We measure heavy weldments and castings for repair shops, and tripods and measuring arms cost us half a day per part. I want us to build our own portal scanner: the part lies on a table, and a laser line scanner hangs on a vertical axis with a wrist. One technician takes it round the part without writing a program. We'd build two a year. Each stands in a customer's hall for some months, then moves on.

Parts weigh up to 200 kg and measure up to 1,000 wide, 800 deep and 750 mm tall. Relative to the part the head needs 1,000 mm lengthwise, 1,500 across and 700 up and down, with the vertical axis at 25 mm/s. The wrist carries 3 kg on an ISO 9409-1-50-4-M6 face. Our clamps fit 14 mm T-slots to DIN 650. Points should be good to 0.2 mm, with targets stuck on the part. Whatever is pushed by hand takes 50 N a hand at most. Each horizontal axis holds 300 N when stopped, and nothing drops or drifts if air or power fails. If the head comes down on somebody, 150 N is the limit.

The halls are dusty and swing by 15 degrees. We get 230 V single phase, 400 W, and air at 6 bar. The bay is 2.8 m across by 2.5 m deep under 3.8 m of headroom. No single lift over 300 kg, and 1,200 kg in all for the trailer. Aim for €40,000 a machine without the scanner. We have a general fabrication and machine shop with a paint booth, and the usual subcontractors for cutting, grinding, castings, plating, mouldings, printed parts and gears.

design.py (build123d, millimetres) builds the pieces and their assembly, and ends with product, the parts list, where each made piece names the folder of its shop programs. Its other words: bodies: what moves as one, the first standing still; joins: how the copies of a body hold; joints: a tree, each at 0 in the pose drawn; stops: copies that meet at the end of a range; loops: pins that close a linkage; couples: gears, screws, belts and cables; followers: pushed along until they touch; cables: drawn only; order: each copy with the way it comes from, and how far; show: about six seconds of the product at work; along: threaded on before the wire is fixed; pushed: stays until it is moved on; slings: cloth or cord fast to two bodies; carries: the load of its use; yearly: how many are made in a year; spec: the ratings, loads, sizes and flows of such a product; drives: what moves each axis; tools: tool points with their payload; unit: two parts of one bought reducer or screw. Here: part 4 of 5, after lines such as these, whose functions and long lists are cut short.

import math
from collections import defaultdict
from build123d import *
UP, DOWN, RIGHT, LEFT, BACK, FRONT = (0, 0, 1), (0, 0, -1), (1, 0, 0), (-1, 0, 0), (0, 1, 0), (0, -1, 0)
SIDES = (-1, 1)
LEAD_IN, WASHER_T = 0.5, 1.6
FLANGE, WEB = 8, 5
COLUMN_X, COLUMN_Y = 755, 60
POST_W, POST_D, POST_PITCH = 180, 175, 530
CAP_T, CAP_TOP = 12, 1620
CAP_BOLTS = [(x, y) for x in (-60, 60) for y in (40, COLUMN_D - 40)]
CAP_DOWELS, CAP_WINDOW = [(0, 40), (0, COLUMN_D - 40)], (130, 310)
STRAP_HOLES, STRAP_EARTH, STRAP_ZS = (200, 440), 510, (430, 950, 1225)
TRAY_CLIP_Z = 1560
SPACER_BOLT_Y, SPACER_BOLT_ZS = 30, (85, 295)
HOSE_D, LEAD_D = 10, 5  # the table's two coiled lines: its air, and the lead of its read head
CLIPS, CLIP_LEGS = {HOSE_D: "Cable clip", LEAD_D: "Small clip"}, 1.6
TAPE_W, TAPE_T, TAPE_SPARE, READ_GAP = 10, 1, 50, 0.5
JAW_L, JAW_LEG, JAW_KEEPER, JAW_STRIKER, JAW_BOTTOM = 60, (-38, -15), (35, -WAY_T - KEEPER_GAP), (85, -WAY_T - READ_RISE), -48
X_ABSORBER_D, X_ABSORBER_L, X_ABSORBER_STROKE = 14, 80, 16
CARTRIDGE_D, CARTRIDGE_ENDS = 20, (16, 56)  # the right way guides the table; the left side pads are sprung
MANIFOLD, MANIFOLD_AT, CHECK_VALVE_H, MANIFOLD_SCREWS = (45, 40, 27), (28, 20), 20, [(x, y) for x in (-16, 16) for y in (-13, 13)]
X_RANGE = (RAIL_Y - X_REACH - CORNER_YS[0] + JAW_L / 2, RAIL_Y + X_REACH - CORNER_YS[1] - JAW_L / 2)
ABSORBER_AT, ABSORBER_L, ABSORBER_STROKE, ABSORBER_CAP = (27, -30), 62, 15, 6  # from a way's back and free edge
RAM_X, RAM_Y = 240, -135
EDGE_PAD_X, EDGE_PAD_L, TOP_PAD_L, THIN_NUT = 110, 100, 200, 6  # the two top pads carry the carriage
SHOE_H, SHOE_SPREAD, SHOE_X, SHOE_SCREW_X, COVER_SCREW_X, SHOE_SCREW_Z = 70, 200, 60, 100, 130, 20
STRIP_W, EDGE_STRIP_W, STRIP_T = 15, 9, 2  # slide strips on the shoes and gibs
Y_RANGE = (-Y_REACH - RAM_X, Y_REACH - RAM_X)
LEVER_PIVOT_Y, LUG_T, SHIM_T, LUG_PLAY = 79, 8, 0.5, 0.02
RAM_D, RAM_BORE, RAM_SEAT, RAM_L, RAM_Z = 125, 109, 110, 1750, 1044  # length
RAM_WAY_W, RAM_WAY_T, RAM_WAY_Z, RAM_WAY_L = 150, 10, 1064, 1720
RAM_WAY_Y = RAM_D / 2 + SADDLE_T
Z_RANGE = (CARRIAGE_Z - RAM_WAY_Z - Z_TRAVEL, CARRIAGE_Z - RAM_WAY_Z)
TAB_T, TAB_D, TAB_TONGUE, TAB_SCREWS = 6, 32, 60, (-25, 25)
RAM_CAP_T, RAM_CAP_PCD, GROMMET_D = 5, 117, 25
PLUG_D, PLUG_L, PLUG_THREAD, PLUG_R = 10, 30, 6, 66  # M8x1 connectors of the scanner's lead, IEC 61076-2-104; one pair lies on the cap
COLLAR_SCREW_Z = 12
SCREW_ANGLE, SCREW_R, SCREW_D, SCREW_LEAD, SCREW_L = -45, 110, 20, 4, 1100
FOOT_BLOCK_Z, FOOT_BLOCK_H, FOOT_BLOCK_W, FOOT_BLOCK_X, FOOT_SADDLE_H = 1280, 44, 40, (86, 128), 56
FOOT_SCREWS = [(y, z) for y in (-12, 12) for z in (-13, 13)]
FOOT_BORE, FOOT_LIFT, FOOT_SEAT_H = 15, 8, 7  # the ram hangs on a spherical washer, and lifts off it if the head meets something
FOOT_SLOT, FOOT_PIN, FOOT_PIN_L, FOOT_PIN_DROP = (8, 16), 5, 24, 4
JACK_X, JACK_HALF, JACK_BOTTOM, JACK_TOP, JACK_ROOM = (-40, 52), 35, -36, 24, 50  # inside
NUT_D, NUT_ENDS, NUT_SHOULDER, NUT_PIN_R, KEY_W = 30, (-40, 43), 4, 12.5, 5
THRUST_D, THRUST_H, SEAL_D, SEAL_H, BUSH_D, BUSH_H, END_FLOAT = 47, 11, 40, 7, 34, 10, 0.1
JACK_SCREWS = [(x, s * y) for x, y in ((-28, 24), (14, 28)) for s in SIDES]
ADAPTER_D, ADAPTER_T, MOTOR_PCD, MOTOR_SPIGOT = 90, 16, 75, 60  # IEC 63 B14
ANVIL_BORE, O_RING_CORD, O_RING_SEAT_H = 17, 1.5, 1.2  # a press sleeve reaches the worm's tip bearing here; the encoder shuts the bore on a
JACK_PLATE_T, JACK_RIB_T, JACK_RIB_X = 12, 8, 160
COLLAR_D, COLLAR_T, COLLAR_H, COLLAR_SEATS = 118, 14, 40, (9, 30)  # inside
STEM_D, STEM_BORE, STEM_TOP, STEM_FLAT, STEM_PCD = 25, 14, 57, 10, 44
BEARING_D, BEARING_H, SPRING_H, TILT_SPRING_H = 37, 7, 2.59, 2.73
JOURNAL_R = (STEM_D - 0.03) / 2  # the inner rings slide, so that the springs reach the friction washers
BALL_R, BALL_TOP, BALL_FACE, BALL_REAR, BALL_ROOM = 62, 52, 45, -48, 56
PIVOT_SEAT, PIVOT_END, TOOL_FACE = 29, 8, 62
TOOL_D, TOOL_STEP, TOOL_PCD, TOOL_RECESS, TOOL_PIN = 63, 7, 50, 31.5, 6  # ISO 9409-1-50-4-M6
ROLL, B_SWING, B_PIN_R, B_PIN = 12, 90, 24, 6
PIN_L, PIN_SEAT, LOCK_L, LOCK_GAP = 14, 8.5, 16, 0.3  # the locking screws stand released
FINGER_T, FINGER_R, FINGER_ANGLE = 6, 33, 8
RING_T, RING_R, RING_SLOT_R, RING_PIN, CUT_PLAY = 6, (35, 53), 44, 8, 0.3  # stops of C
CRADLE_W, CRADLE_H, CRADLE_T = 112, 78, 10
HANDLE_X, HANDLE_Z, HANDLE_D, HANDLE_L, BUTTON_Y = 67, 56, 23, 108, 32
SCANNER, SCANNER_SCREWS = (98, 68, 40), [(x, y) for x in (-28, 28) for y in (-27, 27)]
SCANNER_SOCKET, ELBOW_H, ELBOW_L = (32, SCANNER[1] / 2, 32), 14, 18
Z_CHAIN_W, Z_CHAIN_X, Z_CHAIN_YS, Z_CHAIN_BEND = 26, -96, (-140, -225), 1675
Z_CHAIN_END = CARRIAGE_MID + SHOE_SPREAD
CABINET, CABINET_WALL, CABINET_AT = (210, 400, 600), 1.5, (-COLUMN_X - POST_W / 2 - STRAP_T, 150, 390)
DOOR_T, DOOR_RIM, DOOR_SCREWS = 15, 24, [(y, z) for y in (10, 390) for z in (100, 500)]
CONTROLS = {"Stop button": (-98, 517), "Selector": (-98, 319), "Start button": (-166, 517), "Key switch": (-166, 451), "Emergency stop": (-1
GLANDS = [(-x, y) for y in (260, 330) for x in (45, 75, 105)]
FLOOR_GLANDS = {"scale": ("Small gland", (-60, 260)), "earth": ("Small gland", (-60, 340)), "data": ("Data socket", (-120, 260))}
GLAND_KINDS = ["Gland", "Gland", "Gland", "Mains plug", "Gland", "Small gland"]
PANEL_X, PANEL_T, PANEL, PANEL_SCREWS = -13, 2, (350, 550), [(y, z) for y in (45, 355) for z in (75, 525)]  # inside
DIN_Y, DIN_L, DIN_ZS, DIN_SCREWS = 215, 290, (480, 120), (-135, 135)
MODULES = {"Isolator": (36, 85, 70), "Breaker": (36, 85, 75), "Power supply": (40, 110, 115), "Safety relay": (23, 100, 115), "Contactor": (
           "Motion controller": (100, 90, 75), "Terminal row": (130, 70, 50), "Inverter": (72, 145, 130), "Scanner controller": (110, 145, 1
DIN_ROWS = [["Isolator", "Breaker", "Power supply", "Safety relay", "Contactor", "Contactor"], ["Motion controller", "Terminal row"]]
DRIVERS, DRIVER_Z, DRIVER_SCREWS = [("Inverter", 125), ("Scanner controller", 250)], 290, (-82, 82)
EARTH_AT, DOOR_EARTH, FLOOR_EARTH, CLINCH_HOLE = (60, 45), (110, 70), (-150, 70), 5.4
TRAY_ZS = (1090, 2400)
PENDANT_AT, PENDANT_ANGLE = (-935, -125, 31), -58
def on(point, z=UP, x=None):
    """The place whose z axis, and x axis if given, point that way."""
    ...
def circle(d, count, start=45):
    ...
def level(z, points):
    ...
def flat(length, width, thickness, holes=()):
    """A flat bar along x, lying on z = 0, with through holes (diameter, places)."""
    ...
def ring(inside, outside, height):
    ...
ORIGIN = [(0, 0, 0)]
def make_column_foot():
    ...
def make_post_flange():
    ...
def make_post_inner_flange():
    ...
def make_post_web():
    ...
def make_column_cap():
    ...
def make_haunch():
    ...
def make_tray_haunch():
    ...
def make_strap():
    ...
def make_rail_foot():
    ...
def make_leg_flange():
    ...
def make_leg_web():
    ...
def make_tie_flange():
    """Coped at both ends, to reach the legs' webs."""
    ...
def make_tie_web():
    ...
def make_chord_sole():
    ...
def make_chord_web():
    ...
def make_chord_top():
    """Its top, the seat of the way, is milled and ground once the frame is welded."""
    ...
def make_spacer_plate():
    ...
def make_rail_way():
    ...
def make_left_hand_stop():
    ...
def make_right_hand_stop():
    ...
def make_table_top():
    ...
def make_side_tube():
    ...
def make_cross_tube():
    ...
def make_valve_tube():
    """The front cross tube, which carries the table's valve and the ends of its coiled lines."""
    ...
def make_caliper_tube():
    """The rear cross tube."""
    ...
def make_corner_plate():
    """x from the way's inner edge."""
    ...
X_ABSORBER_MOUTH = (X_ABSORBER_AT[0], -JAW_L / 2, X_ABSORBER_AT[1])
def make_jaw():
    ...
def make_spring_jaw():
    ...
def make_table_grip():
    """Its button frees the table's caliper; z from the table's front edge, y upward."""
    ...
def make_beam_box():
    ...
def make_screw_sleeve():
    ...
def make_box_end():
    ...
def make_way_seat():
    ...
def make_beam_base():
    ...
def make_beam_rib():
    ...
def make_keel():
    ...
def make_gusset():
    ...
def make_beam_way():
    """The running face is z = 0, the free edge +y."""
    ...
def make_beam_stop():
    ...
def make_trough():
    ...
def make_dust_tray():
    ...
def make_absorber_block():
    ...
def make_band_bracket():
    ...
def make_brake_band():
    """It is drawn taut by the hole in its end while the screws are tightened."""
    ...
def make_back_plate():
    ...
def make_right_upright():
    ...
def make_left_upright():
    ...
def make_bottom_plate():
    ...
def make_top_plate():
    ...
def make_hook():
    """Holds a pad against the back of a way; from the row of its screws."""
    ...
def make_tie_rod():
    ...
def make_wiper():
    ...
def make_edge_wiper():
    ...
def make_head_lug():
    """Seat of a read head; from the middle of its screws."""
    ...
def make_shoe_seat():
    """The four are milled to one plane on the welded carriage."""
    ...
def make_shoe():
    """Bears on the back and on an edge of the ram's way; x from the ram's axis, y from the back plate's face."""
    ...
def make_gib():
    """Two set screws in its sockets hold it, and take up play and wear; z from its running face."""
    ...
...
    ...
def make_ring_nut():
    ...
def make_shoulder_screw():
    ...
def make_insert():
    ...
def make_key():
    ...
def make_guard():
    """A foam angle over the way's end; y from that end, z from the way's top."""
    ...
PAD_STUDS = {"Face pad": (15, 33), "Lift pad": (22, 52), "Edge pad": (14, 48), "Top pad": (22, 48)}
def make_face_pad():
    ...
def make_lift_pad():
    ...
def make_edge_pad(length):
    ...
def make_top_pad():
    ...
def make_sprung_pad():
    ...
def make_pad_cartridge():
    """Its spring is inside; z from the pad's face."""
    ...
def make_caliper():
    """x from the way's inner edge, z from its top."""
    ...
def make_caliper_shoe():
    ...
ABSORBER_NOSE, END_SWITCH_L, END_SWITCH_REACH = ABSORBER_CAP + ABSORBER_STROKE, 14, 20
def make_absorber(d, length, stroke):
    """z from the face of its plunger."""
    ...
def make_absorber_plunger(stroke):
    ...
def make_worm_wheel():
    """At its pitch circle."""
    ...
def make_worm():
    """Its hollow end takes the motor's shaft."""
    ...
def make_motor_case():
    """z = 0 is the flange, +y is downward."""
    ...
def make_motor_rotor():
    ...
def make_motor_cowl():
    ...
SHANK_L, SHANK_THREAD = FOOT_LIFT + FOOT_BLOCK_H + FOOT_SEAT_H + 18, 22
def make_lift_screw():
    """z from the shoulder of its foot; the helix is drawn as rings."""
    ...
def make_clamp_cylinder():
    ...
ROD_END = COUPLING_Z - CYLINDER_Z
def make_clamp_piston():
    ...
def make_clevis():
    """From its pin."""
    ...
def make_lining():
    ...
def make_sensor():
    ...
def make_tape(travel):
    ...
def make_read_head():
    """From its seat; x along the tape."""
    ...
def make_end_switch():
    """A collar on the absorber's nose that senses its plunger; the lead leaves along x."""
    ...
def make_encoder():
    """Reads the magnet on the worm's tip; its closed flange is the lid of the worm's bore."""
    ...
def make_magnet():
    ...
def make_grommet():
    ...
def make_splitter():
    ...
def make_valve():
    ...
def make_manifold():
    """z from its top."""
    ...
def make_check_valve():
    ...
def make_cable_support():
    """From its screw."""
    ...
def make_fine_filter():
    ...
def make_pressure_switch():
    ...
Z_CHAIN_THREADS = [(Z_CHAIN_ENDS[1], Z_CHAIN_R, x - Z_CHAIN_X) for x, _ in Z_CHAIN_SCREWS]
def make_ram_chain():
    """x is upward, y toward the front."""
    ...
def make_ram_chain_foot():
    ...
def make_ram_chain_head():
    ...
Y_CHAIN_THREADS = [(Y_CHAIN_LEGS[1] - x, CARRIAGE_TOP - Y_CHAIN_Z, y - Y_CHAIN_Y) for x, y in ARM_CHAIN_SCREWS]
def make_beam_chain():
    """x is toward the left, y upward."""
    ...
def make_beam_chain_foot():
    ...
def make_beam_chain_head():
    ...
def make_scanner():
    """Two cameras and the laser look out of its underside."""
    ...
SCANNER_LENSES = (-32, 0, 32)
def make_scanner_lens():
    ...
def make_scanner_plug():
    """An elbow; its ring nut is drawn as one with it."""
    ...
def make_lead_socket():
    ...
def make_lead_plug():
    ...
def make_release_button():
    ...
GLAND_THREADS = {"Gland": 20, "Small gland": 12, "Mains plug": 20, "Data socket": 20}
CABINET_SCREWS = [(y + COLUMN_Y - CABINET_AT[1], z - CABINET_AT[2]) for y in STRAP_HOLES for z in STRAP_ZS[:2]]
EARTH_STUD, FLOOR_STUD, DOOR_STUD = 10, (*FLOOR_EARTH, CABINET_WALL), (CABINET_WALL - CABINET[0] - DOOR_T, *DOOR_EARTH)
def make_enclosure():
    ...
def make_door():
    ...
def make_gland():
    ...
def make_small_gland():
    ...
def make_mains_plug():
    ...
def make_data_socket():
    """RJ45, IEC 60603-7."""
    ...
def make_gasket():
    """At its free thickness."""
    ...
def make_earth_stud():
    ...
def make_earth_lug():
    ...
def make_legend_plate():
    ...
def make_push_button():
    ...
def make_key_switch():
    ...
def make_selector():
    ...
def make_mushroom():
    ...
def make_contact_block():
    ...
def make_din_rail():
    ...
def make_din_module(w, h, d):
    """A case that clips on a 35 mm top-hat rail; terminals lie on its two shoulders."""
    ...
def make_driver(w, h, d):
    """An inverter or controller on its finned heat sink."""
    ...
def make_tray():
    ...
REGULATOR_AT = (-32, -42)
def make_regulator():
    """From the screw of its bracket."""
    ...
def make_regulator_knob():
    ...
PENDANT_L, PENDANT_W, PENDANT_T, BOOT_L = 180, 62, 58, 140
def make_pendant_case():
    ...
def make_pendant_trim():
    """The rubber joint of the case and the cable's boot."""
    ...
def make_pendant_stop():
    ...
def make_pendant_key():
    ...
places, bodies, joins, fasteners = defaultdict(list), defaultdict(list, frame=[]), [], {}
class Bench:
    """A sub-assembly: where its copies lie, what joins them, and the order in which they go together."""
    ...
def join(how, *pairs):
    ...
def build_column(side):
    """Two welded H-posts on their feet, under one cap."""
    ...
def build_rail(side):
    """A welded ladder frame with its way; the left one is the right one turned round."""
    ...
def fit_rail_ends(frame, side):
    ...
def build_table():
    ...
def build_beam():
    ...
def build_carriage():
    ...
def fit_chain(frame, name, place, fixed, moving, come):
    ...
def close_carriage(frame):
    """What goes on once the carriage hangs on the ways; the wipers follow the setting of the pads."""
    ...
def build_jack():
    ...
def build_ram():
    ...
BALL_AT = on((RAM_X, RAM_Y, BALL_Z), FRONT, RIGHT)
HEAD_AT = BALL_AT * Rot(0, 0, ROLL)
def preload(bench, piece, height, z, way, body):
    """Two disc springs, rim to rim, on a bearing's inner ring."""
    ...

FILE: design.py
def build_wrist():
    wrist, ball = Bench("wrist", Pos(RAM_X, RAM_Y, RAM_Z), "ram"), Bench("ball", BALL_AT, "ball")
    rings, head = [("Wrist inner ring", "head"), ("Wrist outer ring", None)], Bench("pivot", HEAD_AT, "head")
    shell = ball.put("Ball")
    seats = [ball.unit(rings, (0, 0, z), way, 100) for z, way in ((BALL_FACE - BEARING_H, UP), (PIVOT_SEAT - BEARING_H, DOWN))]
    ball.put("Friction washer", (0, 0, BALL_FACE), glue=[shell])
    pivot = head.put("Pivot")
    pins = head.fasten("Dowel", f"{B_PIN}x{PIN_L}", UP, [(0, B_PIN_R, PIVOT_BACK + PIN_SEAT)]) + head.fasten("Dowel", f"{TOOL_PIN}x{PIN_L}", DOWN, [(*TOOL_PIN_AT, TOOL_FACE - PIN_SEAT)])
    ball.fit(head, travel=60)
    join("press", *[(pin, pivot) for pin in pins], *[(outer, shell) for _, outer in seats])
    preload(ball, "Tilt spring", TILT_SPRING_H, PIVOT_SEAT - BEARING_H, -1, "head")
    ball.put("Ring nut", on((0, 0, PIVOT_THREAD), DOWN), DOWN, 90, "head")
    ball.put("Ball cap", come=DOWN, travel=30)
    ball.put("Locking screw", on((STEM_D / 2 + LOCK_GAP, 0, BALL_LOCK_Z), RIGHT), RIGHT, 60)
    wrist.fit(ball)
    wrist.put("Stem", body="ball")
    wrist.fasten("Sunk screw", "M5x20", DOWN, level(NECK_TOP, circle(STEM_PCD, 4)), "ball", 100)
    collar = wrist.aside("collar")
    housing = collar.put("Collar")
    seats = [collar.unit([("Wrist inner ring", "ball"), ("Wrist outer ring", None)], (0, 0, z), way, 40) for z, way in ((COLLAR_SEATS[0] - BEARING_H, DOWN), (COLLAR_SEATS[1], UP))]
    collar.put("Friction washer", (0, 0, NECK_TOP), DOWN, glue=[housing])
    collar.put("Locking screw", on((0, 14 + LOCK_GAP, -COLLAR_T / 2), BACK), BACK, 60)
    wrist.fit(collar, travel=90)
    join("press", *[(outer, housing) for _, outer in seats])
    preload(wrist, "Disc spring", SPRING_H, SPRING_Z, 1, "ball")
    wrist.put("Stop finger", (0, 0, STEM_THREAD), travel=30, body="ball")
    wrist.put("Ring nut", (0, 0, STEM_THREAD + FINGER_T), travel=30, body="ball")
    for x, y in RING_SCREWS:
        wrist.put("Washer M8", (x, y, COLLAR_H), travel=30)
    wrist.put("Stop ring", (0, 0, COLLAR_H + WASHER_T), travel=30, body="stop ring")
    for x, y in RING_SCREWS:
        wrist.put("Washer M8", (x, y, COLLAR_H + WASHER_T + RING_T), travel=30)
        wrist.put("Shoulder screw", (x, y, COLLAR_H), travel=30)  # with thread locker
    return wrist


def fit_head(frame):
    head = Bench("", HEAD_AT * Pos(0, 0, TOOL_FACE), "head")
    head.steps, cradle = frame.steps, head.aside("cradle")
    shell = cradle.put("Cradle")
    for x, y in SCANNER_SCREWS:
        cradle.put("Insert", (x, y, CRADLE_T), travel=80, press=[shell])
    for s in SIDES:
        cradle.put("Release button", (s * HANDLE_X, BUTTON_Y, HANDLE_Z + HANDLE_D / 2 + 1.5), travel=30, glue=[shell])
    head.fit(cradle)
    head.fasten("Sunk screw", "M6x16", DOWN, level(CRADLE_T, circle(TOOL_PCD, 4)), travel=80)
    lenses = [("Scanner lens", None, on((x, 2 - SCANNER[1] / 2, CRADLE_T + SCANNER[2] / 2), FRONT)) for x in SCANNER_LENSES]
    head.unit([("Scanner", None), *lenses], (0, 0, CRADLE_T))
    head.fasten("Button screw", "M4x45", DOWN, level(CRADLE_T + SCANNER[2], SCANNER_SCREWS))
    head.put("Scanner plug", Pos(0, 0, CRADLE_T) * on(SCANNER_SOCKET, BACK, LEFT), BACK, 15)


def fit_lift(frame):
    """Jack, screw, wrist and chain, with the ram in its shoes."""
    ram, foot, seat = Bench("", Pos(RAM_X, RAM_Y), "ram"), Bench("", Pos(RAM_X, RAM_Y, FOOT_BLOCK_Z) * Rot(0, 0, SCREW_ANGLE), "ram"), Bench("", Pos(RAM_X, 0) * JACK, "carriage")
    ram.steps = foot.steps = seat.steps = frame.steps
    seat.fit(build_jack(), [(0, 0, 20), (300, 0, 0)])
    seat.fasten("Cap screw", "M6x20", UP, level(JACK_BOTTOM - JACK_PLATE_T, JACK_SCREWS))
    pinned = foot.aside("lift screw")
    screw = pinned.put("Lift screw", (SCREW_R, 0, FOOT_BLOCK_H / 2 + FOOT_LIFT))
    join("press", (*pinned.fasten("Dowel", f"{FOOT_PIN}x{FOOT_PIN_L}", LEFT, [(SCREW_R - FOOT_PIN_L / 2, 0, FOOT_BLOCK_H / 2 - FOOT_PIN_DROP)]), screw))
    foot.fit(pinned, [(0, 0, -600), (300, 0, 0)])  # pinned on the bench, and wound up into the nuts from below
    foot.put("Screw saddle", come=[(5, 0, 0), (0, -150, 0)])
    hanger = foot.put("Screw block", come=[(0, 0, -SHANK_L), (150, 0, 0)])
    foot.fasten("Cap screw", "M6x70", LEFT, [(FOOT_BLOCK_X[1] - 6, y, z) for y, z in FOOT_SCREWS])
    under = (SCREW_R, 0, -FOOT_BLOCK_H / 2 - FOOT_SEAT_H)
    stack = [hanger, foot.put("Washer seat", under, DOWN, 40), foot.put("Spherical washer", under, DOWN, 40), *foot.fasten("Lock nut", "M12", UP, [under])]
    join("rests", *zip(stack, stack[1:]))
    ram.fit(build_wrist(), DOWN)
    for way in map(Vector, COLLAR_SCREW_WAYS):
        ram.fasten("Collar screw", "M5x16", tuple(-way), [way * RAM_D / 2 + Vector(0, 0, RAM_Z + COLLAR_SCREW_Z)])
    ram.put("Ram tab", (0, RAM_WAY_Y, RAM_WAY_Z - TAB_T), BACK)
    ram.fasten("Cap screw", "M5x16", UP, [(x, RAM_WAY_Y + RAM_WAY_T / 2, RAM_WAY_Z - TAB_T) for x in TAB_SCREWS])
    fit_head(frame)
    fit_chain(frame, "Ram chain", on((RAM_X + Z_CHAIN_X, sum(Z_CHAIN_YS) / 2, Z_CHAIN_BEND), RIGHT, UP), "carriage", "ram", [(0, -80, 0), (-600, 0, 0)])
    ram.fasten("Cap screw", "M5x12", DOWN, level(RAM_Z + RAM_L + RAM_CAP_T, Z_CHAIN_SCREWS))
    frame.fasten("Cap screw", "M5x30", BACK, [(RAM_X + Z_CHAIN_X, Z_CHAIN_YS[0] + 16, Z_CHAIN_END)], "carriage")


module_at = {}


def fit_cabinet(frame):
    cabinet = Bench("", Pos(CABINET_AT))
    cabinet.steps, panel = frame.steps, cabinet.aside("panel")
    facing = lambda y, z: on((PANEL_X - PANEL_T, y, z), LEFT, FRONT)
    cabinet.put("Enclosure", come=LEFT)
    for y, z in CABINET_SCREWS:
        cabinet.put("Sealing washer", on((-CABINET_WALL, y, z), LEFT), LEFT, 250)
    cabinet.fasten("Button screw", "M8x12", RIGHT, [(-CABINET_WALL - 2, y, z) for y, z in CABINET_SCREWS], travel=250)
    out = [(0, 0, 40), (-300, 0, 0)]
    cabinet.put("Earth lug", FLOOR_STUD, out)
    cabinet.fasten("Nut", "M5", DOWN, [(*FLOOR_EARTH, CABINET_WALL + 1)], path=out)
    sheet = panel.put("Mounting plate", on((PANEL_X - PANEL_T, 0, 0), RIGHT, BACK))
    panel.put("Earth stud", on((PANEL_X, *EARTH_AT), LEFT), RIGHT, 20, press=[sheet])
    for y, z in CLINCH_NUTS:
        panel.put("Clinch nut", on((PANEL_X, y, z), RIGHT), RIGHT, 20, press=[sheet])
    panel.put("Earth lug", facing(*EARTH_AT), LEFT, 20)
    panel.fasten("Nut", "M5", RIGHT, [(PANEL_X - PANEL_T - 1, *EARTH_AT)])
    for z, modules in zip(DIN_ZS, DIN_ROWS):
        rail, y = panel.put("DIN rail", facing(DIN_Y, z), LEFT), DIN_Y + 120
        panel.fasten("Button screw", "M4x6", RIGHT, [(PANEL_X - PANEL_T - 1, DIN_Y + dy, z) for dy in DIN_SCREWS])
        for name in modules:
            w = MODULES[name][0]
            module_at[panel.put(name, facing(y - w / 2, z), LEFT, snap=[rail])] = (y - w / 2, z)
            y -= w + 2
    for name, y in DRIVERS:
        module_at[panel.put(name, facing(y, DRIVER_Z), LEFT)] = (y, DRIVER_Z)
        panel.fasten("Button screw", "M4x6", RIGHT, [(PANEL_X - PANEL_T - 2, y, DRIVER_Z + z) for z in DRIVER_SCREWS], travel=150)
    cabinet.fit(panel, LEFT, 250)
    cabinet.fasten("Button screw", "M6x10", RIGHT, [(PANEL_X - PANEL_T, y, z) for y, z in PANEL_SCREWS], travel=250)
    for name, (x, z) in CONTROLS.items():
        place = on((x, 0, z), FRONT, RIGHT)
        cabinet.put("Operator seal", place, FRONT, 30)
        cabinet.put("Stop disc" if name == "Emergency stop" else "Legend plate", place * Pos(UP), FRONT, 30)
        cabinet.put(name, place * Pos(UP), FRONT, 30)
        cabinet.put("Contact block", place, [(0, DOOR_RIM, 0), (-300, 0, 0)])
    for kind, (x, y) in zip(GLAND_KINDS, GLANDS):
        cabinet.put(kind, (x, y, CABINET[2]), travel=20)
    for kind, (x, y) in FLOOR_GLANDS.values():
        cabinet.put(kind, on((x, y, 0), DOWN), DOWN, 20)
    door = cabinet.aside("door")
    door.put("Gasket", come=RIGHT, glue=[door.put("Door")])
    door.put("Earth lug", on(DOOR_STUD, RIGHT, BACK), RIGHT, 30)
    door.fasten("Nut", "M5", LEFT, [(DOOR_STUD[0] + 1, *DOOR_EARTH)])
    cabinet.fit(door, LEFT)
    cabinet.fasten("Button screw", "M6x25", RIGHT, [(-CABINET[0] - DOOR_T, y, z) for y, z in DOOR_SCREWS])
    x, (near, far) = CABINET_AT[0], [COLUMN_Y + y for y in STRAP_HOLES]
    frame.put("Earth lug", on(FRAME_EARTH, LEFT, BACK), LEFT, 30)  # on a spot left bare
    frame.fasten("Button screw", "M5x8", RIGHT, [(x - 1, *FRAME_EARTH[1:])])
    frame.put("Tray", (x, far, TRAY_ZS[0]), LEFT)
    frame.unit([("Regulator", None), ("Regulator knob", None, Pos(x + REGULATOR_AT[0], near + REGULATOR_AT[1], STRAP_ZS[2]))], (x, near, STRAP_ZS[2]), LEFT)
    frame.fasten("Button screw", "M8x12", RIGHT, [(x - 4, far, STRAP_ZS[2]), (x - 4, far, TRAY_CLIP_Z), (x - 4, near, STRAP_ZS[2])], travel=80)
    key = lambda along: PENDANT * on((along, -PENDANT_T / 2, 0), FRONT)
    frame.unit([("Pendant case", None), ("Pendant trim", None), ("Pendant stop", None, key(42)), ("Pendant key", None, key(-8)), ("Pendant key", None, key(-48))], PENDANT)


PENDANT, FRAME_EARTH = Pos(PENDANT_AT) * Rot(0, 0, PENDANT_ANGLE), (CABINET_AT[0], COLUMN_Y + STRAP_EARTH, STRAP_ZS[0])


def build_machine():
    frame = Bench("machine")
    for s in SIDES:
        frame.fit(build_column(s), (s, 0, 0), 400)
    frame.fit(build_beam())
    for k, s in enumerate(SIDES):
        under = lambda points, z: [(s * COLUMN_X + x, COLUMN_Y + y, z) for x, y in points]
        for t, row, dowel in zip(SIDES, (CAP_BOLTS[::2], CAP_BOLTS[1::2]), CAP_DOWELS):
            path = [(0, 0, -45), (0, t * 300, 0)]
            frame.fasten("Hex bolt", "M16x30", UP, under(row, CAP_TOP - CAP_T), path=path)
            join("press", (*frame.fasten("Dowel", "10x24", UP, under([dowel], CAP_TOP - CAP_T + 24), path=path), f"Column cap-{k + 1}"))
    for s in SIDES:
        frame.fit(build_rail(s), [(0, 0, 80), (-s * 120, 0, 0), (0, -2400, 0)])
        mouths = [(s * (COLUMN_X - POST_W / 2 + FLANGE), COLUMN_Y + SPACER_BOLT_Y + k * POST_PITCH, z) for k in (0, 1) for z in SPACER_BOLT_ZS]
        frame.fasten("Hex bolt", "M10x20", (-s, 0, 0), mouths, path=[(s * 40, 0, 0), (0, -120, 0), (s * 400, 0, 0)])
    frame.fit(build_table(), FRONT, 2500)
    for s in SIDES:
        fit_rail_ends(frame, s)
    carriage = build_carriage()
    carriage.fit(build_ram(), UP, 1200)  # on the bench, since the bay is too low for it
    frame.fit(carriage, FRONT, 300)
    close_carriage(frame)
    fit_lift(frame)
    fit_cabinet(frame)
    return frame.steps


order = build_machine()


def copies(piece, shape):
    return [place * shape for place in places[piece]]


if __name__ == "__main__":
    assembly = Compound(children=[
        *copies("Post web", make_post_web()),  # Post web
        *copies("Post flange", make_post_flange()),  # Post flange
        *copies("Post inner flange", make_post_inner_flange()),  # Post inner flange
        *copies("Column foot", make_column_foot()),  # Column foot
        *copies("Column cap", make_column_cap()),  # Column cap
        *copies("Tray haunch", make_tray_haunch()),  # Tray haunch
        *copies("Haunch", make_haunch()),  # Haunch
        *copies("Strap", make_strap()),  # Strap
        *copies("Beam box", make_beam_box()),  # Beam box
        *copies("Screw sleeve", make_screw_sleeve()),  # Screw sleeve
        *copies("Keel", make_keel()),  # Keel
        *copies("Box end", make_box_end()),  # Box end
        *copies("Way seat", make_way_seat()),  # Way seat
        *copies("Beam rib", make_beam_rib()),  # Beam rib
        *copies("Beam base", make_beam_base()),  # Beam base
        *copies("Gusset", make_gusset()),  # Gusset
        *copies("Beam way", make_beam_way()),  # Beam way
        *copies("Beam tape", make_tape(Y_RANGE)),  # Beam tape
        *copies("Chord sole", make_chord_sole()),  # Chord sole
        *copies("Chord web", make_chord_web()),  # Chord web
        *copies("Chord top", make_chord_top()),  # Chord top
        *copies("Leg web", make_leg_web()),  # Leg web
        *copies("Leg flange", make_leg_flange()),  # Leg flange
        *copies("Rail foot", make_rail_foot()),  # Rail foot
        *copies("Tie web", make_tie_web()),  # Tie web
        *copies("Tie flange", make_tie_flange()),  # Tie flange
        *copies("Spacer plate", make_spacer_plate()),  # Spacer plate
        *copies("Table tape", make_tape(X_RANGE)),  # Table tape
        *copies("Cable clip", make_cable_clip(HOSE_D)),  # Cable clip
        *copies("Small clip", make_cable_clip(LEAD_D)),  # Small clip
        *copies("Rail way", make_rail_way()),  # Rail way
        *copies("Side tube", make_side_tube()),  # Side tube
        *copies("Valve tube", make_valve_tube()),  # Valve tube
        *copies("Cross tube", make_cross_tube()),  # Cross tube
        *copies("Caliper tube", make_caliper_tube()),  # Caliper tube
        *copies("Corner plate", make_corner_plate()),  # Corner plate
        *copies("Lift pad", make_lift_pad()),  # Lift pad
        *copies("Pad nut", make_nut(12, THIN_NUT)),  # Pad nut
        *copies("Jaw", make_jaw()),  # Jaw
        *copies("Spring jaw", make_spring_jaw()),  # Spring jaw
        *copies("Pad cartridge", make_pad_cartridge()),  # Pad cartridge
        *copies("Sprung pad", make_sprung_pad()),  # Sprung pad
        *copies("Read head", make_read_head()),  # Read head
        *copies("Cartridge nut", make_nut(CARTRIDGE_D, 10)),  # Cartridge nut
        *copies("Edge pad", make_edge_pad(EDGE_PAD_L)),  # Edge pad
        *copies("Table absorber", make_absorber(X_ABSORBER_D, X_ABSORBER_L, X_ABSORBER_STROKE)),  # Table absorber
        *copies("Table absorber plunger", make_absorber_plunger(X_ABSORBER_STROKE)),  # Table absorber plunger
        *copies("Absorber nut", make_nut(X_ABSORBER_D, 7)),  # Absorber nut
        *copies("Caliper", make_caliper()),  # Caliper
        *copies("Caliper shoe", make_caliper_shoe()),  # Caliper shoe
        *copies("Manifold", make_manifold()),  # Manifold
        *copies("Check valve", make_check_valve()),  # Check valve
        *copies("Valve", make_valve()),  # Valve
        *copies("Table top", make_table_top()),  # Table top
        *copies("Table grip", make_table_grip()),  # Table grip
        *copies("Washer M6", ring(6.4, 12, WASHER_T)),  # Washer M6
        *copies("Left hand stop", make_left_hand_stop()),  # Left hand stop
        *copies("Right hand stop", make_right_hand_stop()),  # Right hand stop
        *copies("Guard", make_guard()),  # Guard
        *copies("Back plate", make_back_plate()),  # Back plate
        *copies("Left upright", make_left_upright()),  # Left upright
        *copies("Right upright", make_right_upright()),  # Right upright
        *copies("Bottom plate", make_bottom_plate()),  # Bottom plate
        *copies("Top plate", make_top_plate()),  # Top plate
        *copies("Cylinder shelf", make_cylinder_shelf()),  # Cylinder shelf
        *copies("Jack plate", make_jack_plate()),  # Jack plate
        *copies("Jack rib", make_jack_rib()),  # Jack rib
        *copies("Lever lug", make_lever_lug()),  # Lever lug
        *copies("Clamp jaw", make_clamp_jaw()),  # Clamp jaw
        *copies("Shoe seat", make_shoe_seat()),  # Shoe seat
        *copies("Head lug", make_head_lug()),  # Head lug
        *copies("Tie rod", make_tie_rod()),  # Tie rod
        *copies("Face pad", make_face_pad()),  # Face pad
        *copies("Top pad", make_top_pad()),  # Top pad
        *copies("Sensor", make_sensor()),  # Sensor
        *copies("Shoe", make_shoe()),  # Shoe
        *copies("Gib", make_gib()),  # Gib
        *copies("Slide strip", flat(SHOE_H, STRIP_W, STRIP_T)),  # Slide strip
        *copies("Edge strip", flat(SHOE_H, EDGE_STRIP_W, STRIP_T)),  # Edge strip
        *copies("Shoe cover", make_shoe_cover()),  # Shoe cover
        *copies("Clamp cylinder", make_clamp_cylinder()),  # Clamp cylinder
        *copies("Clamp piston", make_clamp_piston()),  # Clamp piston

        *copies("Rod coupling", make_rod_coupling()),  # Rod coupling
        *copies("Clevis", make_clevis()),  # Clevis
        *copies("Clamp lever", make_clamp_lever()),  # Clamp lever
        *copies("Lining", make_lining()),  # Lining
        *copies("Shim ring", ring(8.1, 14, SHIM_T)),  # Shim ring
        *copies("Splitter", make_splitter()),  # Splitter
        *copies("Fine filter", make_fine_filter()),  # Fine filter
        *copies("Pressure switch", make_pressure_switch()),  # Pressure switch
        *copies("Cable support", make_cable_support()),  # Cable support
        *copies("Hook", make_hook()),  # Hook
        *copies("Wiper", make_wiper()),  # Wiper
        *copies("Edge wiper", make_edge_wiper()),  # Edge wiper
        *copies("Dust tray", make_dust_tray()),  # Dust tray
        *copies("Absorber block", make_absorber_block()),  # Absorber block
        *copies("Band bracket", make_band_bracket()),  # Band bracket
        *copies("Absorber", make_absorber(12, ABSORBER_L, ABSORBER_STROKE)),  # Absorber
        *copies("Absorber plunger", make_absorber_plunger(ABSORBER_STROKE)),  # Absorber plunger
        *copies("End switch", make_end_switch()),  # End switch
        *copies("Brake band", make_brake_band()),  # Brake band
        *copies("Washer M5", ring(5.3, 10, 1)),  # Washer M5
        *copies("Trough", make_trough()),  # Trough
        *copies("Beam chain", make_beam_chain()),  # Beam chain
        *copies("Beam chain foot", make_beam_chain_foot()),  # Beam chain foot
        *copies("Beam chain head", make_beam_chain_head()),  # Beam chain head
        *copies("Chain arm", make_chain_arm()),  # Chain arm
        *copies("Insert", make_insert()),  # Insert
        *copies("Beam stop", make_beam_stop()),  # Beam stop
        *copies("Ram tube", make_ram_tube()),  # Ram tube
        *copies("Way saddle", make_way_saddle()),  # Way saddle
        *copies("Ram way", make_ram_way()),  # Ram way
        *copies("Ram tape", make_tape(Z_RANGE)),  # Ram tape
        *copies("Ram stop", make_ram_stop()),  # Ram stop
        *copies("Ram cap", make_ram_cap()),  # Ram cap
        *copies("Grommet", make_grommet()),  # Grommet
        *copies("Lead socket", make_lead_socket()),  # Lead socket
        *copies("Lead plug", make_lead_plug()),  # Lead plug
        *copies("Jack housing", make_jack_housing()),  # Jack housing
        *copies("Nut bush", ring(NUT_D + 0.02, BUSH_D, BUSH_H)),  # Nut bush
        *copies("Grease nipple", make_grease_nipple()),  # Grease nipple
        *copies("Nut seal", make_seal(NUT_D, SEAL_D, SEAL_H)),  # Nut seal
        *copies("Worm tip inner ring", make_inner_ring(12, 21, 5)),  # Worm tip inner ring
        *copies("Worm tip outer ring", make_outer_ring(12, 21, 5)),  # Worm tip outer ring
        *copies("Thrust washer", make_thrust_washer()),  # Thrust washer
        *copies("Thrust seat", make_thrust_seat()),  # Thrust seat
        *copies("Drive nut", make_drive_nut()),  # Drive nut
        *copies("Key", make_key()),  # Key
        *copies("Worm wheel", make_worm_wheel()),  # Worm wheel
        *copies("Worm", make_worm()),  # Worm
        *copies("Magnet", make_magnet()),  # Magnet
        *copies("Worm inner ring", make_inner_ring(17, 26, 5)),  # Worm inner ring
        *copies("Worm outer ring", make_outer_ring(17, 26, 5)),  # Worm outer ring
        *copies("Jack cover", make_jack_cover()),  # Jack cover
        *copies("Motor adapter", make_motor_adapter()),  # Motor adapter
        *copies("Worm seal", make_seal(17, 28, 6)),  # Worm seal
        *copies("Motor case", make_motor_case()),  # Motor case
        *copies("Motor cowl", make_motor_cowl()),  # Motor cowl
        *copies("Motor rotor", make_motor_rotor()),  # Motor rotor
        *copies("Encoder O-ring", make_o_ring(ANVIL_BORE, O_RING_CORD)),  # Encoder O-ring
        *copies("Encoder", make_encoder()),  # Encoder
        *copies("Safety nut", make_safety_nut()),  # Safety nut
        *copies("Screw saddle", make_screw_saddle()),  # Screw saddle
        *copies("Screw block", make_screw_block()),  # Screw block
        *copies("Lift screw", make_lift_screw()),  # Lift screw
        *copies("Washer seat", make_washer_seat()),  # Washer seat
        *copies("Spherical washer", make_spherical_washer()),  # Spherical washer
        *copies("Ball", make_ball()),  # Ball
        *copies("Wrist inner ring", make_inner_ring(STEM_D, BEARING_D, BEARING_H)),  # Wrist inner ring
        *copies("Wrist outer ring", make_outer_ring(STEM_D, BEARING_D, BEARING_H)),  # Wrist outer ring
        *copies("Friction washer", make_friction_washer()),  # Friction washer
        *copies("Pivot", make_pivot()),  # Pivot
        *copies("Tilt spring", make_disc_spring(TILT_SPRING_H)),  # Tilt spring
        *copies("Disc spring", make_disc_spring(SPRING_H)),  # Disc spring
        *copies("Ring nut", make_ring_nut()),  # Ring nut
        *copies("Ball cap", make_ball_cap()),  # Ball cap
        *copies("Locking screw", make_locking_screw()),  # Locking screw
        *copies("Stem", make_stem()),  # Stem
        *copies("Collar", make_collar()),  # Collar
        *copies("Stop finger", make_stop_finger()),  # Stop finger
        *copies("Washer M8", ring(8.4, 16, WASHER_T)),  # Washer M8
        *copies("Stop ring", make_stop_ring()),  # Stop ring
        *copies("Shoulder screw", make_shoulder_screw()),  # Shoulder screw
        *copies("Ram tab", make_ram_tab()),  # Ram tab
        *copies("Cradle", make_cradle()),  # Cradle
        *copies("Release button", make_release_button()),  # Release button
        *copies("Scanner", make_scanner()),  # Scanner
        *copies("Scanner lens", make_scanner_lens()),  # Scanner lens
        *copies("Scanner plug", make_scanner_plug()),  # Scanner plug
        *copies("Ram chain", make_ram_chain()),  # Ram chain
        *copies("Ram chain foot", make_ram_chain_foot()),  # Ram chain foot
        *copies("Ram chain head", make_ram_chain_head()),  # Ram chain head
        *copies("Enclosure", make_enclosure()),  # Enclosure
        *copies("Sealing washer", ring(8.4, 16, 2)),  # Sealing washer
        *copies("Earth lug", make_earth_lug()),  # Earth lug
        *copies("Mounting plate", make_mounting_plate()),  # Mounting plate
        *copies("Earth stud", make_earth_stud()),  # Earth stud
        *copies("Clinch nut", make_clinch_nut()),  # Clinch nut
        *copies("DIN rail", make_din_rail()),  # DIN rail
        *copies("Isolator", make_din_module(*MODULES["Isolator"])),  # Isolator
        *copies("Breaker", make_din_module(*MODULES["Breaker"])),  # Breaker
        *copies("Power supply", make_din_module(*MODULES["Power supply"])),  # Power supply
        *copies("Safety relay", make_din_module(*MODULES["Safety relay"])),  # Safety relay
        *copies("Contactor", make_din_module(*MODULES["Contactor"])),  # Contactor
        *copies("Motion controller", make_din_module(*MODULES["Motion controller"])),  # Motion controller
        *copies("Terminal row", make_din_module(*MODULES["Terminal row"])),  # Terminal row
        *copies("Inverter", make_driver(*MODULES["Inverter"])),  # Inverter
        *copies("Scanner controller", make_driver(*MODULES["Scanner controller"])),  # Scanner controller
        *copies("Operator seal", ring(21.7, 28, 1.2)),  # Operator seal
        *copies("Legend plate", make_legend_plate()),  # Legend plate
        *copies("Stop button", make_push_button()),  # Stop button
        *copies("Contact block", make_contact_block()),  # Contact block
        *copies("Selector", make_selector()),  # Selector
        *copies("Start button", make_push_button()),  # Start button
        *copies("Key switch", make_key_switch()),  # Key switch
        *copies("Stop disc", ring(22.3, 48, 1)),  # Stop disc
        *copies("Emergency stop", make_mushroom()),  # Emergency stop
        *copies("Gland", make_gland()),  # Gland
        *copies("Mains plug", make_mains_plug()),  # Mains plug
        *copies("Small gland", make_small_gland()),  # Small gland
        *copies("Data socket", make_data_socket()),  # Data socket
        *copies("Door", make_door()),  # Door
        *copies("Gasket", make_gasket()),  # Gasket
        *copies("Tray", make_tray()),  # Tray
        *copies("Regulator", make_regulator()),  # Regulator
        *copies("Regulator knob", make_regulator_knob()),  # Regulator knob
        *copies("Pendant case", make_pendant_case()),  # Pendant case
        *copies("Pendant trim", make_pendant_trim()),  # Pendant trim
        *copies("Pendant stop", make_pendant_stop()),  # Pendant stop
        *copies("Pendant key", make_pendant_key()),  # Pendant key
        *copies("Set screw M16x75", make_set_screw(16, 75)),  # Set screw M16x75
        *copies("Nut M16", make_nut(16)),  # Nut M16
        *copies("Stud M8x235", make_stud(8, 235)),  # Stud M8x235
        *copies("Way screw M8x20", make_cap_screw(8, 20)),  # Way screw M8x20
        *copies("Cap screw M5x50", make_cap_screw(5, 50)),  # Cap screw M5x50
        *copies("Cap screw M5x16", make_cap_screw(5, 16)),  # Cap screw M5x16
        *copies("Hex bolt M16x30", make_hex_bolt(16, 30)),  # Hex bolt M16x30
        *copies("Dowel 10x24", make_dowel(10, 24)),  # Dowel 10x24
        *copies("Set screw M12x75", make_set_screw(12, 75)),  # Set screw M12x75
        *copies("Nut M12", make_nut(12)),  # Nut M12
        *copies("Button screw M5x8", make_button_screw(5, 8)),  # Button screw M5x8
        *copies("Sunk screw M8x30", make_sunk_screw(8, 30)),  # Sunk screw M8x30
        *copies("Hex bolt M10x20", make_hex_bolt(10, 20)),  # Hex bolt M10x20
        *copies("Sunk screw M10x40", make_sunk_screw(10, 40)),  # Sunk screw M10x40
        *copies("Cap screw M6x16", make_cap_screw(6, 16)),  # Cap screw M6x16
        *copies("Cap screw M5x35", make_cap_screw(5, 35)),  # Cap screw M5x35
        *copies("Cap screw M6x30", make_cap_screw(6, 30)),  # Cap screw M6x30
        *copies("Cap screw M8x20", make_cap_screw(8, 20)),  # Cap screw M8x20
        *copies("Nut M6", make_nut(6)),  # Nut M6
        *copies("Cap screw M6x80", make_cap_screw(6, 80)),  # Cap screw M6x80
        *copies("Stud M8x100", make_stud(8, 100)),  # Stud M8x100
        *copies("Nut M8", make_nut(8)),  # Nut M8
        *copies("Cap screw M6x20", make_cap_screw(6, 20)),  # Cap screw M6x20
        *copies("Dowel 8x28", make_dowel(8, 28)),  # Dowel 8x28
        *copies("Dowel 8x20", make_dowel(8, 20)),  # Dowel 8x20
        *copies("Cap screw M4x16", make_cap_screw(4, 16)),  # Cap screw M4x16
        *copies("Cap screw M5x12", make_cap_screw(5, 12)),  # Cap screw M5x12
        *copies("Button screw M5x12", make_button_screw(5, 12)),  # Button screw M5x12
        *copies("Cap screw M8x40", make_cap_screw(8, 40)),  # Cap screw M8x40
        *copies("Sunk screw M5x20", make_sunk_screw(5, 20)),  # Sunk screw M5x20
        *copies("Cap screw M8x30", make_cap_screw(8, 30)),  # Cap screw M8x30
        *copies("Cap screw M4x12", make_cap_screw(4, 12)),  # Cap screw M4x12
        *copies("Cap screw M4x25", make_cap_screw(4, 25)),  # Cap screw M4x25
        *copies("Sunk screw M5x25", make_sunk_screw(5, 25)),  # Sunk screw M5x25
        *copies("Cap screw M5x45", make_cap_screw(5, 45)),  # Cap screw M5x45
        *copies("Cap screw M4x8", make_cap_screw(4, 8)),  # Cap screw M4x8
        *copies("Cap screw M2.5x20", make_cap_screw(2.5, 20)),  # Cap screw M2.5x20
        *copies("Cap screw M6x70", make_cap_screw(6, 70)),  # Cap screw M6x70
        *copies("Lock nut M12", make_lock_nut(12)),  # Lock nut M12
        *copies("Set screw M6x25", make_set_screw(6, 25)),  # Set screw M6x25
        *copies("Dowel 5x24", make_dowel(5, 24)),  # Dowel 5x24
        *copies("Dowel 5x32", make_dowel(5, 32)),  # Dowel 5x32
        *copies("Dowel 6x14", make_dowel(6, 14)),  # Dowel 6x14
        *copies("Collar screw M5x16", make_sunk_screw(5, 16)),  # Collar screw M5x16
        *copies("Sunk screw M6x16", make_sunk_screw(6, 16)),  # Sunk screw M6x16
        *copies("Button screw M4x45", make_button_screw(4, 45)),  # Button screw M4x45
        *copies("Cap screw M5x30", make_cap_screw(5, 30)),  # Cap screw M5x30
        *copies("Button screw M8x12", make_button_screw(8, 12)),  # Button screw M8x12
        *copies("Nut M5", make_nut(5)),  # Nut M5
        *copies("Button screw M4x6", make_button_screw(4, 6)),  # Button screw M4x6
        *copies("Button screw M6x10", make_button_screw(6, 10)),  # Button screw M6x10
        *copies("Button screw M6x25", make_button_screw(6, 25)),  # Button screw M6x25
    ])


def made(material, finish, names):
    return {name: {"folder": name.lower().replace(" ", "_"), "material": material, "finish": finish} for name in names.split(", ")}


def bought(name, material, finish, grams, *threads):
    return {"bought": name, "material": material, "finish": finish, "grams": grams, **({"threads": [t for group in threads for t in group]} if threads else {})}


def thread(male, d, pitch, length, along, points):
    return [{"male": male, "d": d, "pitch": pitch, "from": list(p), "to": [a + length * b for a, b in zip(p, along)]} for p in points]


def air_pad(name, kind, grams, material="aluminium", finish="black anodised"):
    start, end = PAD_STUDS[kind]
    return bought(f"porous carbon air pad {name} with ball stud M12x1, 6 bar", material, finish, grams, thread(True, 12, 1, end - start, UP, [(0, 0, start)]))


STEEL, WHITE, YELLOW, DARK, BLACK, GREY = "mild steel S235", "#e6e4da paint", "#e2a60c paint", "#3d3638 paint", "#19191c paint", "#c4c8cc paint"
CHAIN_BLACK = "#101014 plastic"
CALIPER = "caliper clamp with two opposed air cylinders for a 20 mm way, spring applied with 2000 N, air released, holds 400 N on oiled steel"
SPRUNG_PAD = "porous carbon air pad 18 x 100 on a preload cartridge M20x1.5, 200 N, stroke 4, 6 bar"
ABSORBER = "hydraulic shock absorber M12x1, stroke 15, 12 J"
X_ABSORBER = "hydraulic shock absorber M14x1.5, stroke 16, 25 J, for 50 to 200 kg"
MOTOR = "brake motor IEC 63 B14, 0.18 kW, 2800 rpm, 230 V three-phase, 2 N m brake"
WORM_SET = "worm gearbox set, module 1.5, 7.5:1, hardened worm and bronze wheel"
CYLINDER = "short-stroke air cylinder 63 x 10, spring extended 200 N"
THRUST = "axial bearing 30 x 47 x 11, 19 kN"
RAM_CHAIN, BEAM_CHAIN = "energy chain 18 x 26 with end brackets, 1600 long", "energy chain 18 x 46, R100, with end brackets and strain relief, 1250 long"
HEAD = "laser line scanner with two cameras, 24 V 10 W"
REGULATOR = "filter regulator G1/4 with coalescing element and bracket, 6 bar"
HAND_UNIT = "pendant station 24 V with two keys and emergency stop, 2 NC"
OPERATOR = thread(True, 22, 1.5, 11, UP, [(0, 0, -12)])
X_ABSORBER_SEAT = thread(False, X_ABSORBER_D, 1.5, JAW_L, BACK, [X_ABSORBER_MOUTH])
CAP_THREADS = lambda male: thread(male, BALL_ROOM, 1.5, CAP_THREAD - 3, UP, [(0, 0, BALL_REAR + 3)])

pieces = {
    **made(STEEL, WHITE, "Column foot, Post flange, Post inner flange, Post web, Column cap, Haunch, Tray haunch, Strap, Rail foot, Leg flange, Leg web, Tie flange, Tie web, "
                         "Chord sole, Chord web, Chord top, Spacer plate"),
    **made(STEEL, DARK, "Beam box, Screw sleeve, Box end, Way seat, Beam base, Beam rib, Keel, Gusset"),
    **made(STEEL, BLACK, "Side tube, Valve tube, Cross tube, Caliper tube, Corner plate, Chain arm, Band bracket, Absorber block"),
    **made(STEEL, YELLOW, "Back plate, Left upright, Right upright, Bottom plate, Top plate, Hook, Shoe cover, Cylinder shelf, Lever lug, Clamp lever, Clamp jaw, "
                          "Shoe seat, Head lug, Jack plate, Jack rib, Ram tab, Ram stop"),
    **made(STEEL, "blackened steel", "Left hand stop, Right hand stop, Screw block, Stop finger, Stop ring"),
    **made("free-cutting steel 11SMnPb30", "blackened steel", "Beam stop, Rod coupling"),
    **made("steel C45", "steel", "Beam way"),
    **made("steel C45", "#77746f steel", "Rail way"),
    **made("spring steel", "steel", "Brake band"),
    **made("aluminium 6061-T6", "#77746f anodised", "Ram way"),
    **made("stainless steel 304", "stainless steel", "Tie rod"),
    **made("stainless steel 303", "stainless steel", "Stem, Pivot"),
    **made("galvanised steel DX51D", "zinc steel", "Trough, Dust tray, Mounting plate"),
    **made("aluminium 6061-T6", "aluminium", "Jack housing, Jack cover, Motor adapter, Way saddle, Screw saddle, Collar, Shoe, Gib"),
    **made("aluminium 6061-T6", YELLOW, "Ram tube, Ball, Ball cap, Ram cap"),
    **made("aluminium 6061-T6", "black anodised", "Jaw, Spring jaw"),
    **made("phosphor bronze", "bronze", "Drive nut, Safety nut"),
    **made("phenolic laminate", "#4d2c26 plastic", "Table top"),
    **made("PA12", "#17171a plastic", "Cradle, Table grip"),
    **made("felt", "grey felt", "Wiper, Edge wiper"),
    **fasteners,
    "Collar screw M5x16": {**fasteners["Collar screw M5x16"], "finish": YELLOW},
    **{name: {**entry, "finish": "blackened steel"} for name, entry in fasteners.items() if name.startswith(("Hex bolt", "Set screw M1", "Nut M16", "Sunk screw M8", "Sunk screw M10", "Way screw"))},
    "Pad nut": {"bought": "ISO4035 M12x1"},
    "Absorber nut": {"bought": "ISO4035 M14x1.5", "finish": "blackened steel"},
    "Cartridge nut": {"bought": "ISO4035 M20x1.5", "finish": "blackened steel"},
    "Shim ring": bought("shim ring 8 x 14 x 0.5, steel, DIN 988", "steel", "steel", 0.4),
    "Spherical washer": bought("spherical washer DIN 6319 C 13", "steel", "blackened steel", 8),
    "Washer seat": bought("conical seat DIN 6319 D 14.2", "steel", "blackened steel", 10),
    **{f"Washer {m}": {"bought": f"ISO7089 {m}"} for m in ("M5", "M6", "M8")},
    "Clinch nut": {"bought": "CLINCH M4"},
    "Insert": {"bought": "INSERT M4x8"},
    **{f"{name} {part} ring": {"bought": f"BEARING {size}"} for name, size in (("Wrist", 6805), ("Worm", 6803), ("Worm tip", 6801)) for part in ("inner", "outer")},
    "Thrust washer": bought(THRUST, "steel", "steel", 43),
    "Thrust seat": bought(THRUST, "steel", "steel", 26),
    "Nut bush": bought("steel-backed PTFE bush 30 x 34 x 10", "steel", "tin", 15),
    "Slide strip": bought("steel-backed PTFE slide strip 70 x 15 x 2", "steel", "tin", 16),
    "Edge strip": bought("steel-backed PTFE slide strip 70 x 9 x 2", "steel", "tin", 10),
    "Grease nipple": bought("straight cone nipple for grease, M6", "steel", "zinc steel", 3, thread(True, 6, 1, 5.5, DOWN, ORIGIN)),
    "Nut seal": bought("rotary shaft seal 30 x 40 x 7, NBR", "rubber NBR", "black rubber", 6),
    "Worm seal": bought("rotary shaft seal 17 x 28 x 6, NBR", "rubber NBR", "black rubber", 4),
    "Encoder O-ring": {"bought": f"ORING {ANVIL_BORE}x{O_RING_CORD}", "material": "rubber NBR", "finish": "black rubber"},
    **{name: bought("disc spring DIN 2093 C, 50 x 25.4 x 1.25, 2.85 high when free", "spring steel", "blackened steel", 14) for name in ("Disc spring", "Tilt spring")},
    "Ring nut": bought("self-locking ring nut M25x1.5", "steel", "steel", 28, thread(False, 2 * JOURNAL_R, 1.5, 7, UP, ORIGIN)),  # at the crests of M25x1.5-6g
    "Shoulder screw": bought("socket screw with a shoulder 8 x 10, thread M6", "steel", "blackened steel", 11, thread(True, 6, 1, 8.4, DOWN, [(0, 0, -2.6)])),
    "Locking screw": bought("brass-tipped socket set screw M6 x 16", "steel", "blackened steel", 3, thread(True, 6, 1, LOCK_L - 1.4, DOWN, [(0, 0, LOCK_L)])),
    **{name: bought(f"rubber-lined steel P-clip for {d} mm, screw M5", "steel", "zinc steel", 2 + 0.4 * d) for d, name in CLIPS.items()},
    "Friction washer": bought("friction lining ring 56 x 76 x 1", "phenolic laminate", "#3a332e plastic", 4),
    "Lining": bought("brake lining 30 x 25 x 3", "phenolic laminate", "#3a332e plastic", 4),
    "Key": bought("parallel key DIN 6885 A 5 x 5 x 14", "steel", "steel", 3),
    "Guard": bought("self-adhesive foam edge guard, 180 long", "foam", "#e8d018 plastic", 25),
    "Face pad": air_pad("50 round", "Face pad", 85),
    "Lift pad": air_pad("50 x 100", "Lift pad", 260),
    "Edge pad": air_pad("18 x 100, its back slotted,", "Edge pad", 85),
    "Top pad": air_pad("18 x 200 in a steel body 20 high, its back slotted,", "Top pad", 530, "steel", "blackened steel"),
    "Sprung pad": bought(SPRUNG_PAD, "aluminium", "black anodised", 75),
    "Pad cartridge": bought(SPRUNG_PAD, "steel", "blackened steel", 70, thread(True, CARTRIDGE_D, 1.5, CARTRIDGE_ENDS[1] - CARTRIDGE_ENDS[0], UP, [(0, 0, CARTRIDGE_ENDS[0])])),
    "Caliper": bought(CALIPER, "aluminium", "black anodised", 950),
    "Caliper shoe": bought(CALIPER, "bronze", "bronze", 40),
    "Absorber": bought(ABSORBER, "steel", "blackened steel", 40, thread(True, 12, 1, ABSORBER_L, UP, [(0, 0, ABSORBER_NOSE)])),
    "Absorber plunger": bought(ABSORBER, "steel", "steel", 6),
    "Table absorber": bought(X_ABSORBER, "steel", "blackened steel", 70, thread(True, X_ABSORBER_D, 1.5, X_ABSORBER_L, UP, [(0, 0, ABSORBER_CAP + X_ABSORBER_STROKE)])),
    "Table absorber plunger": bought(X_ABSORBER, "steel", "steel", 7),
    "End switch": bought("stop collar M12x1 with proximity switch, 24 V, PNP", "aluminium", "black anodised", 15, thread(False, 12, 1, END_SWITCH_L, UP, ORIGIN)),
    "Read head": bought("magnetic linear encoder head 24 V, 0.005 mm, gap 0.1 to 1", "zinc", "black anodised", 25),
    **{f"{name} tape": bought(f"self-adhesive magnetic scale tape 10 x 1, 2 mm poles, for a travel of {high - low:.0f}", "stainless steel", "#26262a plastic", round((high - low + TAPE_SPARE) / 20))
       for name, (low, high) in (("Table", X_RANGE), ("Beam", Y_RANGE), ("Ram", Z_RANGE))},
    "Worm": bought(WORM_SET, "steel", "steel", 100),
    "Worm wheel": bought(WORM_SET, "bronze", "bronze", 120),
    "Motor case": bought(MOTOR, "aluminium", "#6a747e paint", 4000, thread(False, 5, 0.8, 10, DOWN, level(0, circle(MOTOR_PCD, 4)))),
    "Motor cowl": bought(MOTOR, "steel", "#59646f paint", 300),
    "Motor rotor": bought(MOTOR, "steel", "steel", 1200),
    "Lift screw": bought("rolled lead screw Tr20x4, 1180 long, end machined M12 with a cross hole", "steel", "#7b7672 steel", 2200,
                         thread(True, SCREW_D, SCREW_LEAD, 960, UP, [(0, 0, 20.7)]), thread(True, 12, 1.75, SHANK_THREAD, UP, [(0, 0, -SHANK_L)])),
    "Clamp cylinder": bought(CYLINDER, "aluminium", "aluminium", 900, thread(False, 6, 1, 12, UP, level(0, CYLINDER_SCREWS))),
    "Clamp piston": bought(CYLINDER, "steel", "steel", 150, thread(True, 8, 1.25, 14, UP, [(0, 0, ROD_END)])),
    "Clevis": bought("clevis M8 for a 10 mm lever", "steel", "zinc steel", 55, thread(False, 8, 1.25, 17, UP, [(0, 0, -32)])),
    "Sensor": bought("inductive proximity sensor M12, 24 V, 4 mm on all metals, PNP", "brass", "nickel", 30, thread(True, 12, 1, 50, DOWN, ORIGIN)),
    "Encoder": bought("magnetic encoder 24 V, 1024 counts, for a diametric magnet on the shaft's end", "aluminium", "black anodised", 30),
    "Magnet": bought("disc magnet 10 x 3, N42, magnetised across its diameter", "neodymium", "nickel", 2),
    "Grommet": bought("flanged cable grommet for a 25 mm hole, to be bonded", "rubber EPDM", "black rubber", 3),
    "Splitter": bought("sensor junction box 4 x M12, 8 poles, 24 V", "PA6", "black plastic", 90),
    "Valve": bought("air-piloted valve 3/2, spring return, with air manifold", "aluminium", "black anodised", 140),
    "Manifold": bought("air manifold for 4 mm tube, with O-rings in its flange", "aluminium", "black anodised", 120, thread(False, 5, 0.8, 12, DOWN, level(0, MANIFOLD_SCREWS))),
    "Check valve": bought("flanged air check valve with O-rings, 6 bar", "aluminium", "black anodised", 85),
    "Cable support": bought("wire mesh cable support 56 x 100 with foot", "steel", "zinc steel", 45),
    "Fine filter": bought("in-line air filter 0.01 micron with bracket", "aluminium", "black anodised", 90),
    "Pressure switch": bought("air pressure switch 24 V, 4.5 bar, stud M8", "PA6", "black plastic", 90, thread(True, 8, 1.25, 8, DOWN, ORIGIN)),
    "Ram chain": bought(RAM_CHAIN, "PA6", CHAIN_BLACK, 380),
    "Ram chain foot": bought(RAM_CHAIN, "PA6", CHAIN_BLACK, 20),
    "Ram chain head": bought(RAM_CHAIN, "PA6", CHAIN_BLACK, 15, thread(False, 5, 0.8, 10, LEFT, Z_CHAIN_THREADS)),
    "Beam chain": bought(BEAM_CHAIN, "PA6", CHAIN_BLACK, 380),
    "Beam chain foot": bought(BEAM_CHAIN, "PA6", CHAIN_BLACK, 8),
    "Beam chain head": bought(BEAM_CHAIN, "PA6", CHAIN_BLACK, 22, thread(False, 5, 0.8, 12, FRONT, Y_CHAIN_THREADS)),
    "Scanner": bought(HEAD, "aluminium", "#141417 plastic", 600, thread(True, 8, 1, PLUG_THREAD, BACK, [SCANNER_SOCKET])),
    "Scanner plug": bought("angled cable connector M8x1, 8 poles, keyed, female", "PA6", "black plastic", 6, thread(False, 8, 1, PLUG_THREAD + 1, UP, ORIGIN)),
    "Lead socket": bought("straight cable connector M8x1, 8 poles, keyed, female", "PA6", "black plastic", 5, thread(False, 8, 1, PLUG_THREAD + 1, UP, ORIGIN)),
    "Lead plug": bought("straight cable connector M8x1, 8 poles, keyed, male", "PA6", "black plastic", 5, thread(True, 8, 1, PLUG_THREAD, UP, ORIGIN)),
    "Scanner lens": bought(HEAD, "glass", "clear", 1),
    "Release button": bought("push-button air valve 3/2, normally vented, 10 mm cartridge", "acetal", "#1c86d8 plastic", 6),
    "Enclosure": bought("steel wall enclosure 600 x 400 x 210, IP54", "steel", GREY, 8500,
                        thread(False, 6, 1, 12, RIGHT, [(-CABINET[0], y, z) for y, z in DOOR_SCREWS]), thread(False, 6, 1, 10, RIGHT, [(PANEL_X, y, z) for y, z in PANEL_SCREWS]),
                        *[thread(False, GLAND_THREADS[kind], 1.5, 6, DOWN, [(*p, CABINET[2])]) for kind, p in zip(GLAND_KINDS, GLANDS)],
                        *[thread(False, GLAND_THREADS[kind], 1.5, 6, UP, [(*p, 0)]) for kind, p in FLOOR_GLANDS.values()], thread(True, 5, 0.8, EARTH_STUD, UP, [FLOOR_STUD])),
    "Door": bought("screwed door for a 600 x 400 enclosure", "steel", GREY, 3100, thread(True, 5, 0.8, EARTH_STUD, RIGHT, [DOOR_STUD])),
    "Sealing washer": bought("sealing washer 8.4 x 16 x 2, steel with a rubber face", "steel", "zinc steel", 2),
    "Operator seal": bought("flat seal for a 22 mm operator, NBR", "rubber NBR", "black rubber", 1),
    "Gland": bought("cable gland M20x1.5", "PA6", "light grey plastic", 10, thread(True, 20, 1.5, 8, DOWN, ORIGIN)),
    "Small gland": {"bought": "GLAND M12", "finish": "light grey plastic"},
    "Mains plug": bought("mains plug with cord grip and panel inlet, 230 V 16 A, two poles and earth", "PA6", "light grey plastic", 60, thread(True, 20, 1.5, 8, DOWN, ORIGIN)),
    "Data socket": bought("RJ45 panel feed-through M20x1.5", "PA6", "black plastic", 15, thread(True, 20, 1.5, 8, DOWN, ORIGIN)),
    "Gasket": bought("self-adhesive door gasket, EPDM foam 6 x 4", "foam", "black rubber", 30),
    "Earth stud": {"bought": "STUD M5x12"},
    "Earth lug": bought("toothed earth lug M5 for 2.5 mm2", "copper", "tin", 2),
    "Legend plate": bought("legend holder for a 22 mm operator", "PA6", "black plastic", 2),
    "Stop disc": bought("yellow backing disc for an emergency stop", "PVC", "#f0a010 plastic", 2),
    "Start button": bought("push button 22 mm, start and reset", "PA6", "#0c7a3c plastic", 20, OPERATOR),
    "Stop button": bought("push button 22 mm, stop", "PA6", "#c4182a plastic", 20, OPERATOR),
    "Key switch": bought("key switch 22 mm, control on", "zinc", "#2a2c34 plastic", 60, OPERATOR),
    "Selector": bought("selector switch 22 mm, lift slow or fast", "PA6", "#14162a plastic", 25, OPERATOR),
    "Emergency stop": bought("emergency stop button 22 mm, 40 mm head, twist release", "PA6", "#e03418 plastic", 30, OPERATOR),
    "Contact block": bought("contact block with fixing ring, two contacts, 24 V 3 A", "PA6", "grey plastic", 32, thread(False, 22, 1.5, 10.5, DOWN, [(0, 0, -CABINET_WALL)])),
    "DIN rail": bought("top-hat rail EN 60715, 35 x 7.5", "steel", "zinc steel", 100),
    "Isolator": bought("isolator 2-pole, 230 V 20 A", "PA6", "light grey plastic", 150),
    "Breaker": bought("circuit breaker 2-pole, 230 V C10", "PA6", "white plastic", 220),
    "Power supply": bought("power supply 230 V to 24 V 5 A, 120 W", "aluminium", "aluminium", 600),
    "Safety relay": bought("safety relay 24 V, two channels, manual reset", "PA6", "yellow plastic", 190),
    "Contactor": bought("contactor 3-pole 9 A, coil 24 V", "PA6", "dark grey plastic", 320),
    "Motion controller": bought("motion controller 24 V, four encoder inputs, 16 inputs and outputs", "PC", "dark grey plastic", 350),
    "Terminal row": bought("terminal blocks 2.5 mm2 with earth terminals", "PA6", "grey plastic", 250),
    "Inverter": bought("inverter 230 V, 0.37 kW, 2.4 A, with brake output", "PC", "dark grey plastic", 900),
    "Scanner controller": bought("scanner controller 24 V 30 W, with position latch and gigabit Ethernet", "aluminium", "black anodised", 1200),
    "Tray": bought("wire mesh cable tray 100 x 60 with wall clips", "steel", "zinc steel", 1200),
    "Regulator": bought(REGULATOR, "aluminium", "#cfcfca paint", 450, thread(False, 20, 1.5, 12, DOWN, [(*REGULATOR_AT, 54)])),
    "Regulator knob": bought(REGULATOR, "PA6", "black plastic", 20, thread(True, 20, 1.5, 10, DOWN, [(0, 0, 54)])),
    "Pendant case": bought(HAND_UNIT, "PP", "#e0b010 plastic", 280),
    "Pendant trim": bought(HAND_UNIT, "rubber", "black rubber", 70),
    "Pendant stop": bought(HAND_UNIT, "PA6", "#c8281c plastic", 30),
    "Pendant key": bought(HAND_UNIT, "PA6", "black plastic", 15),
}
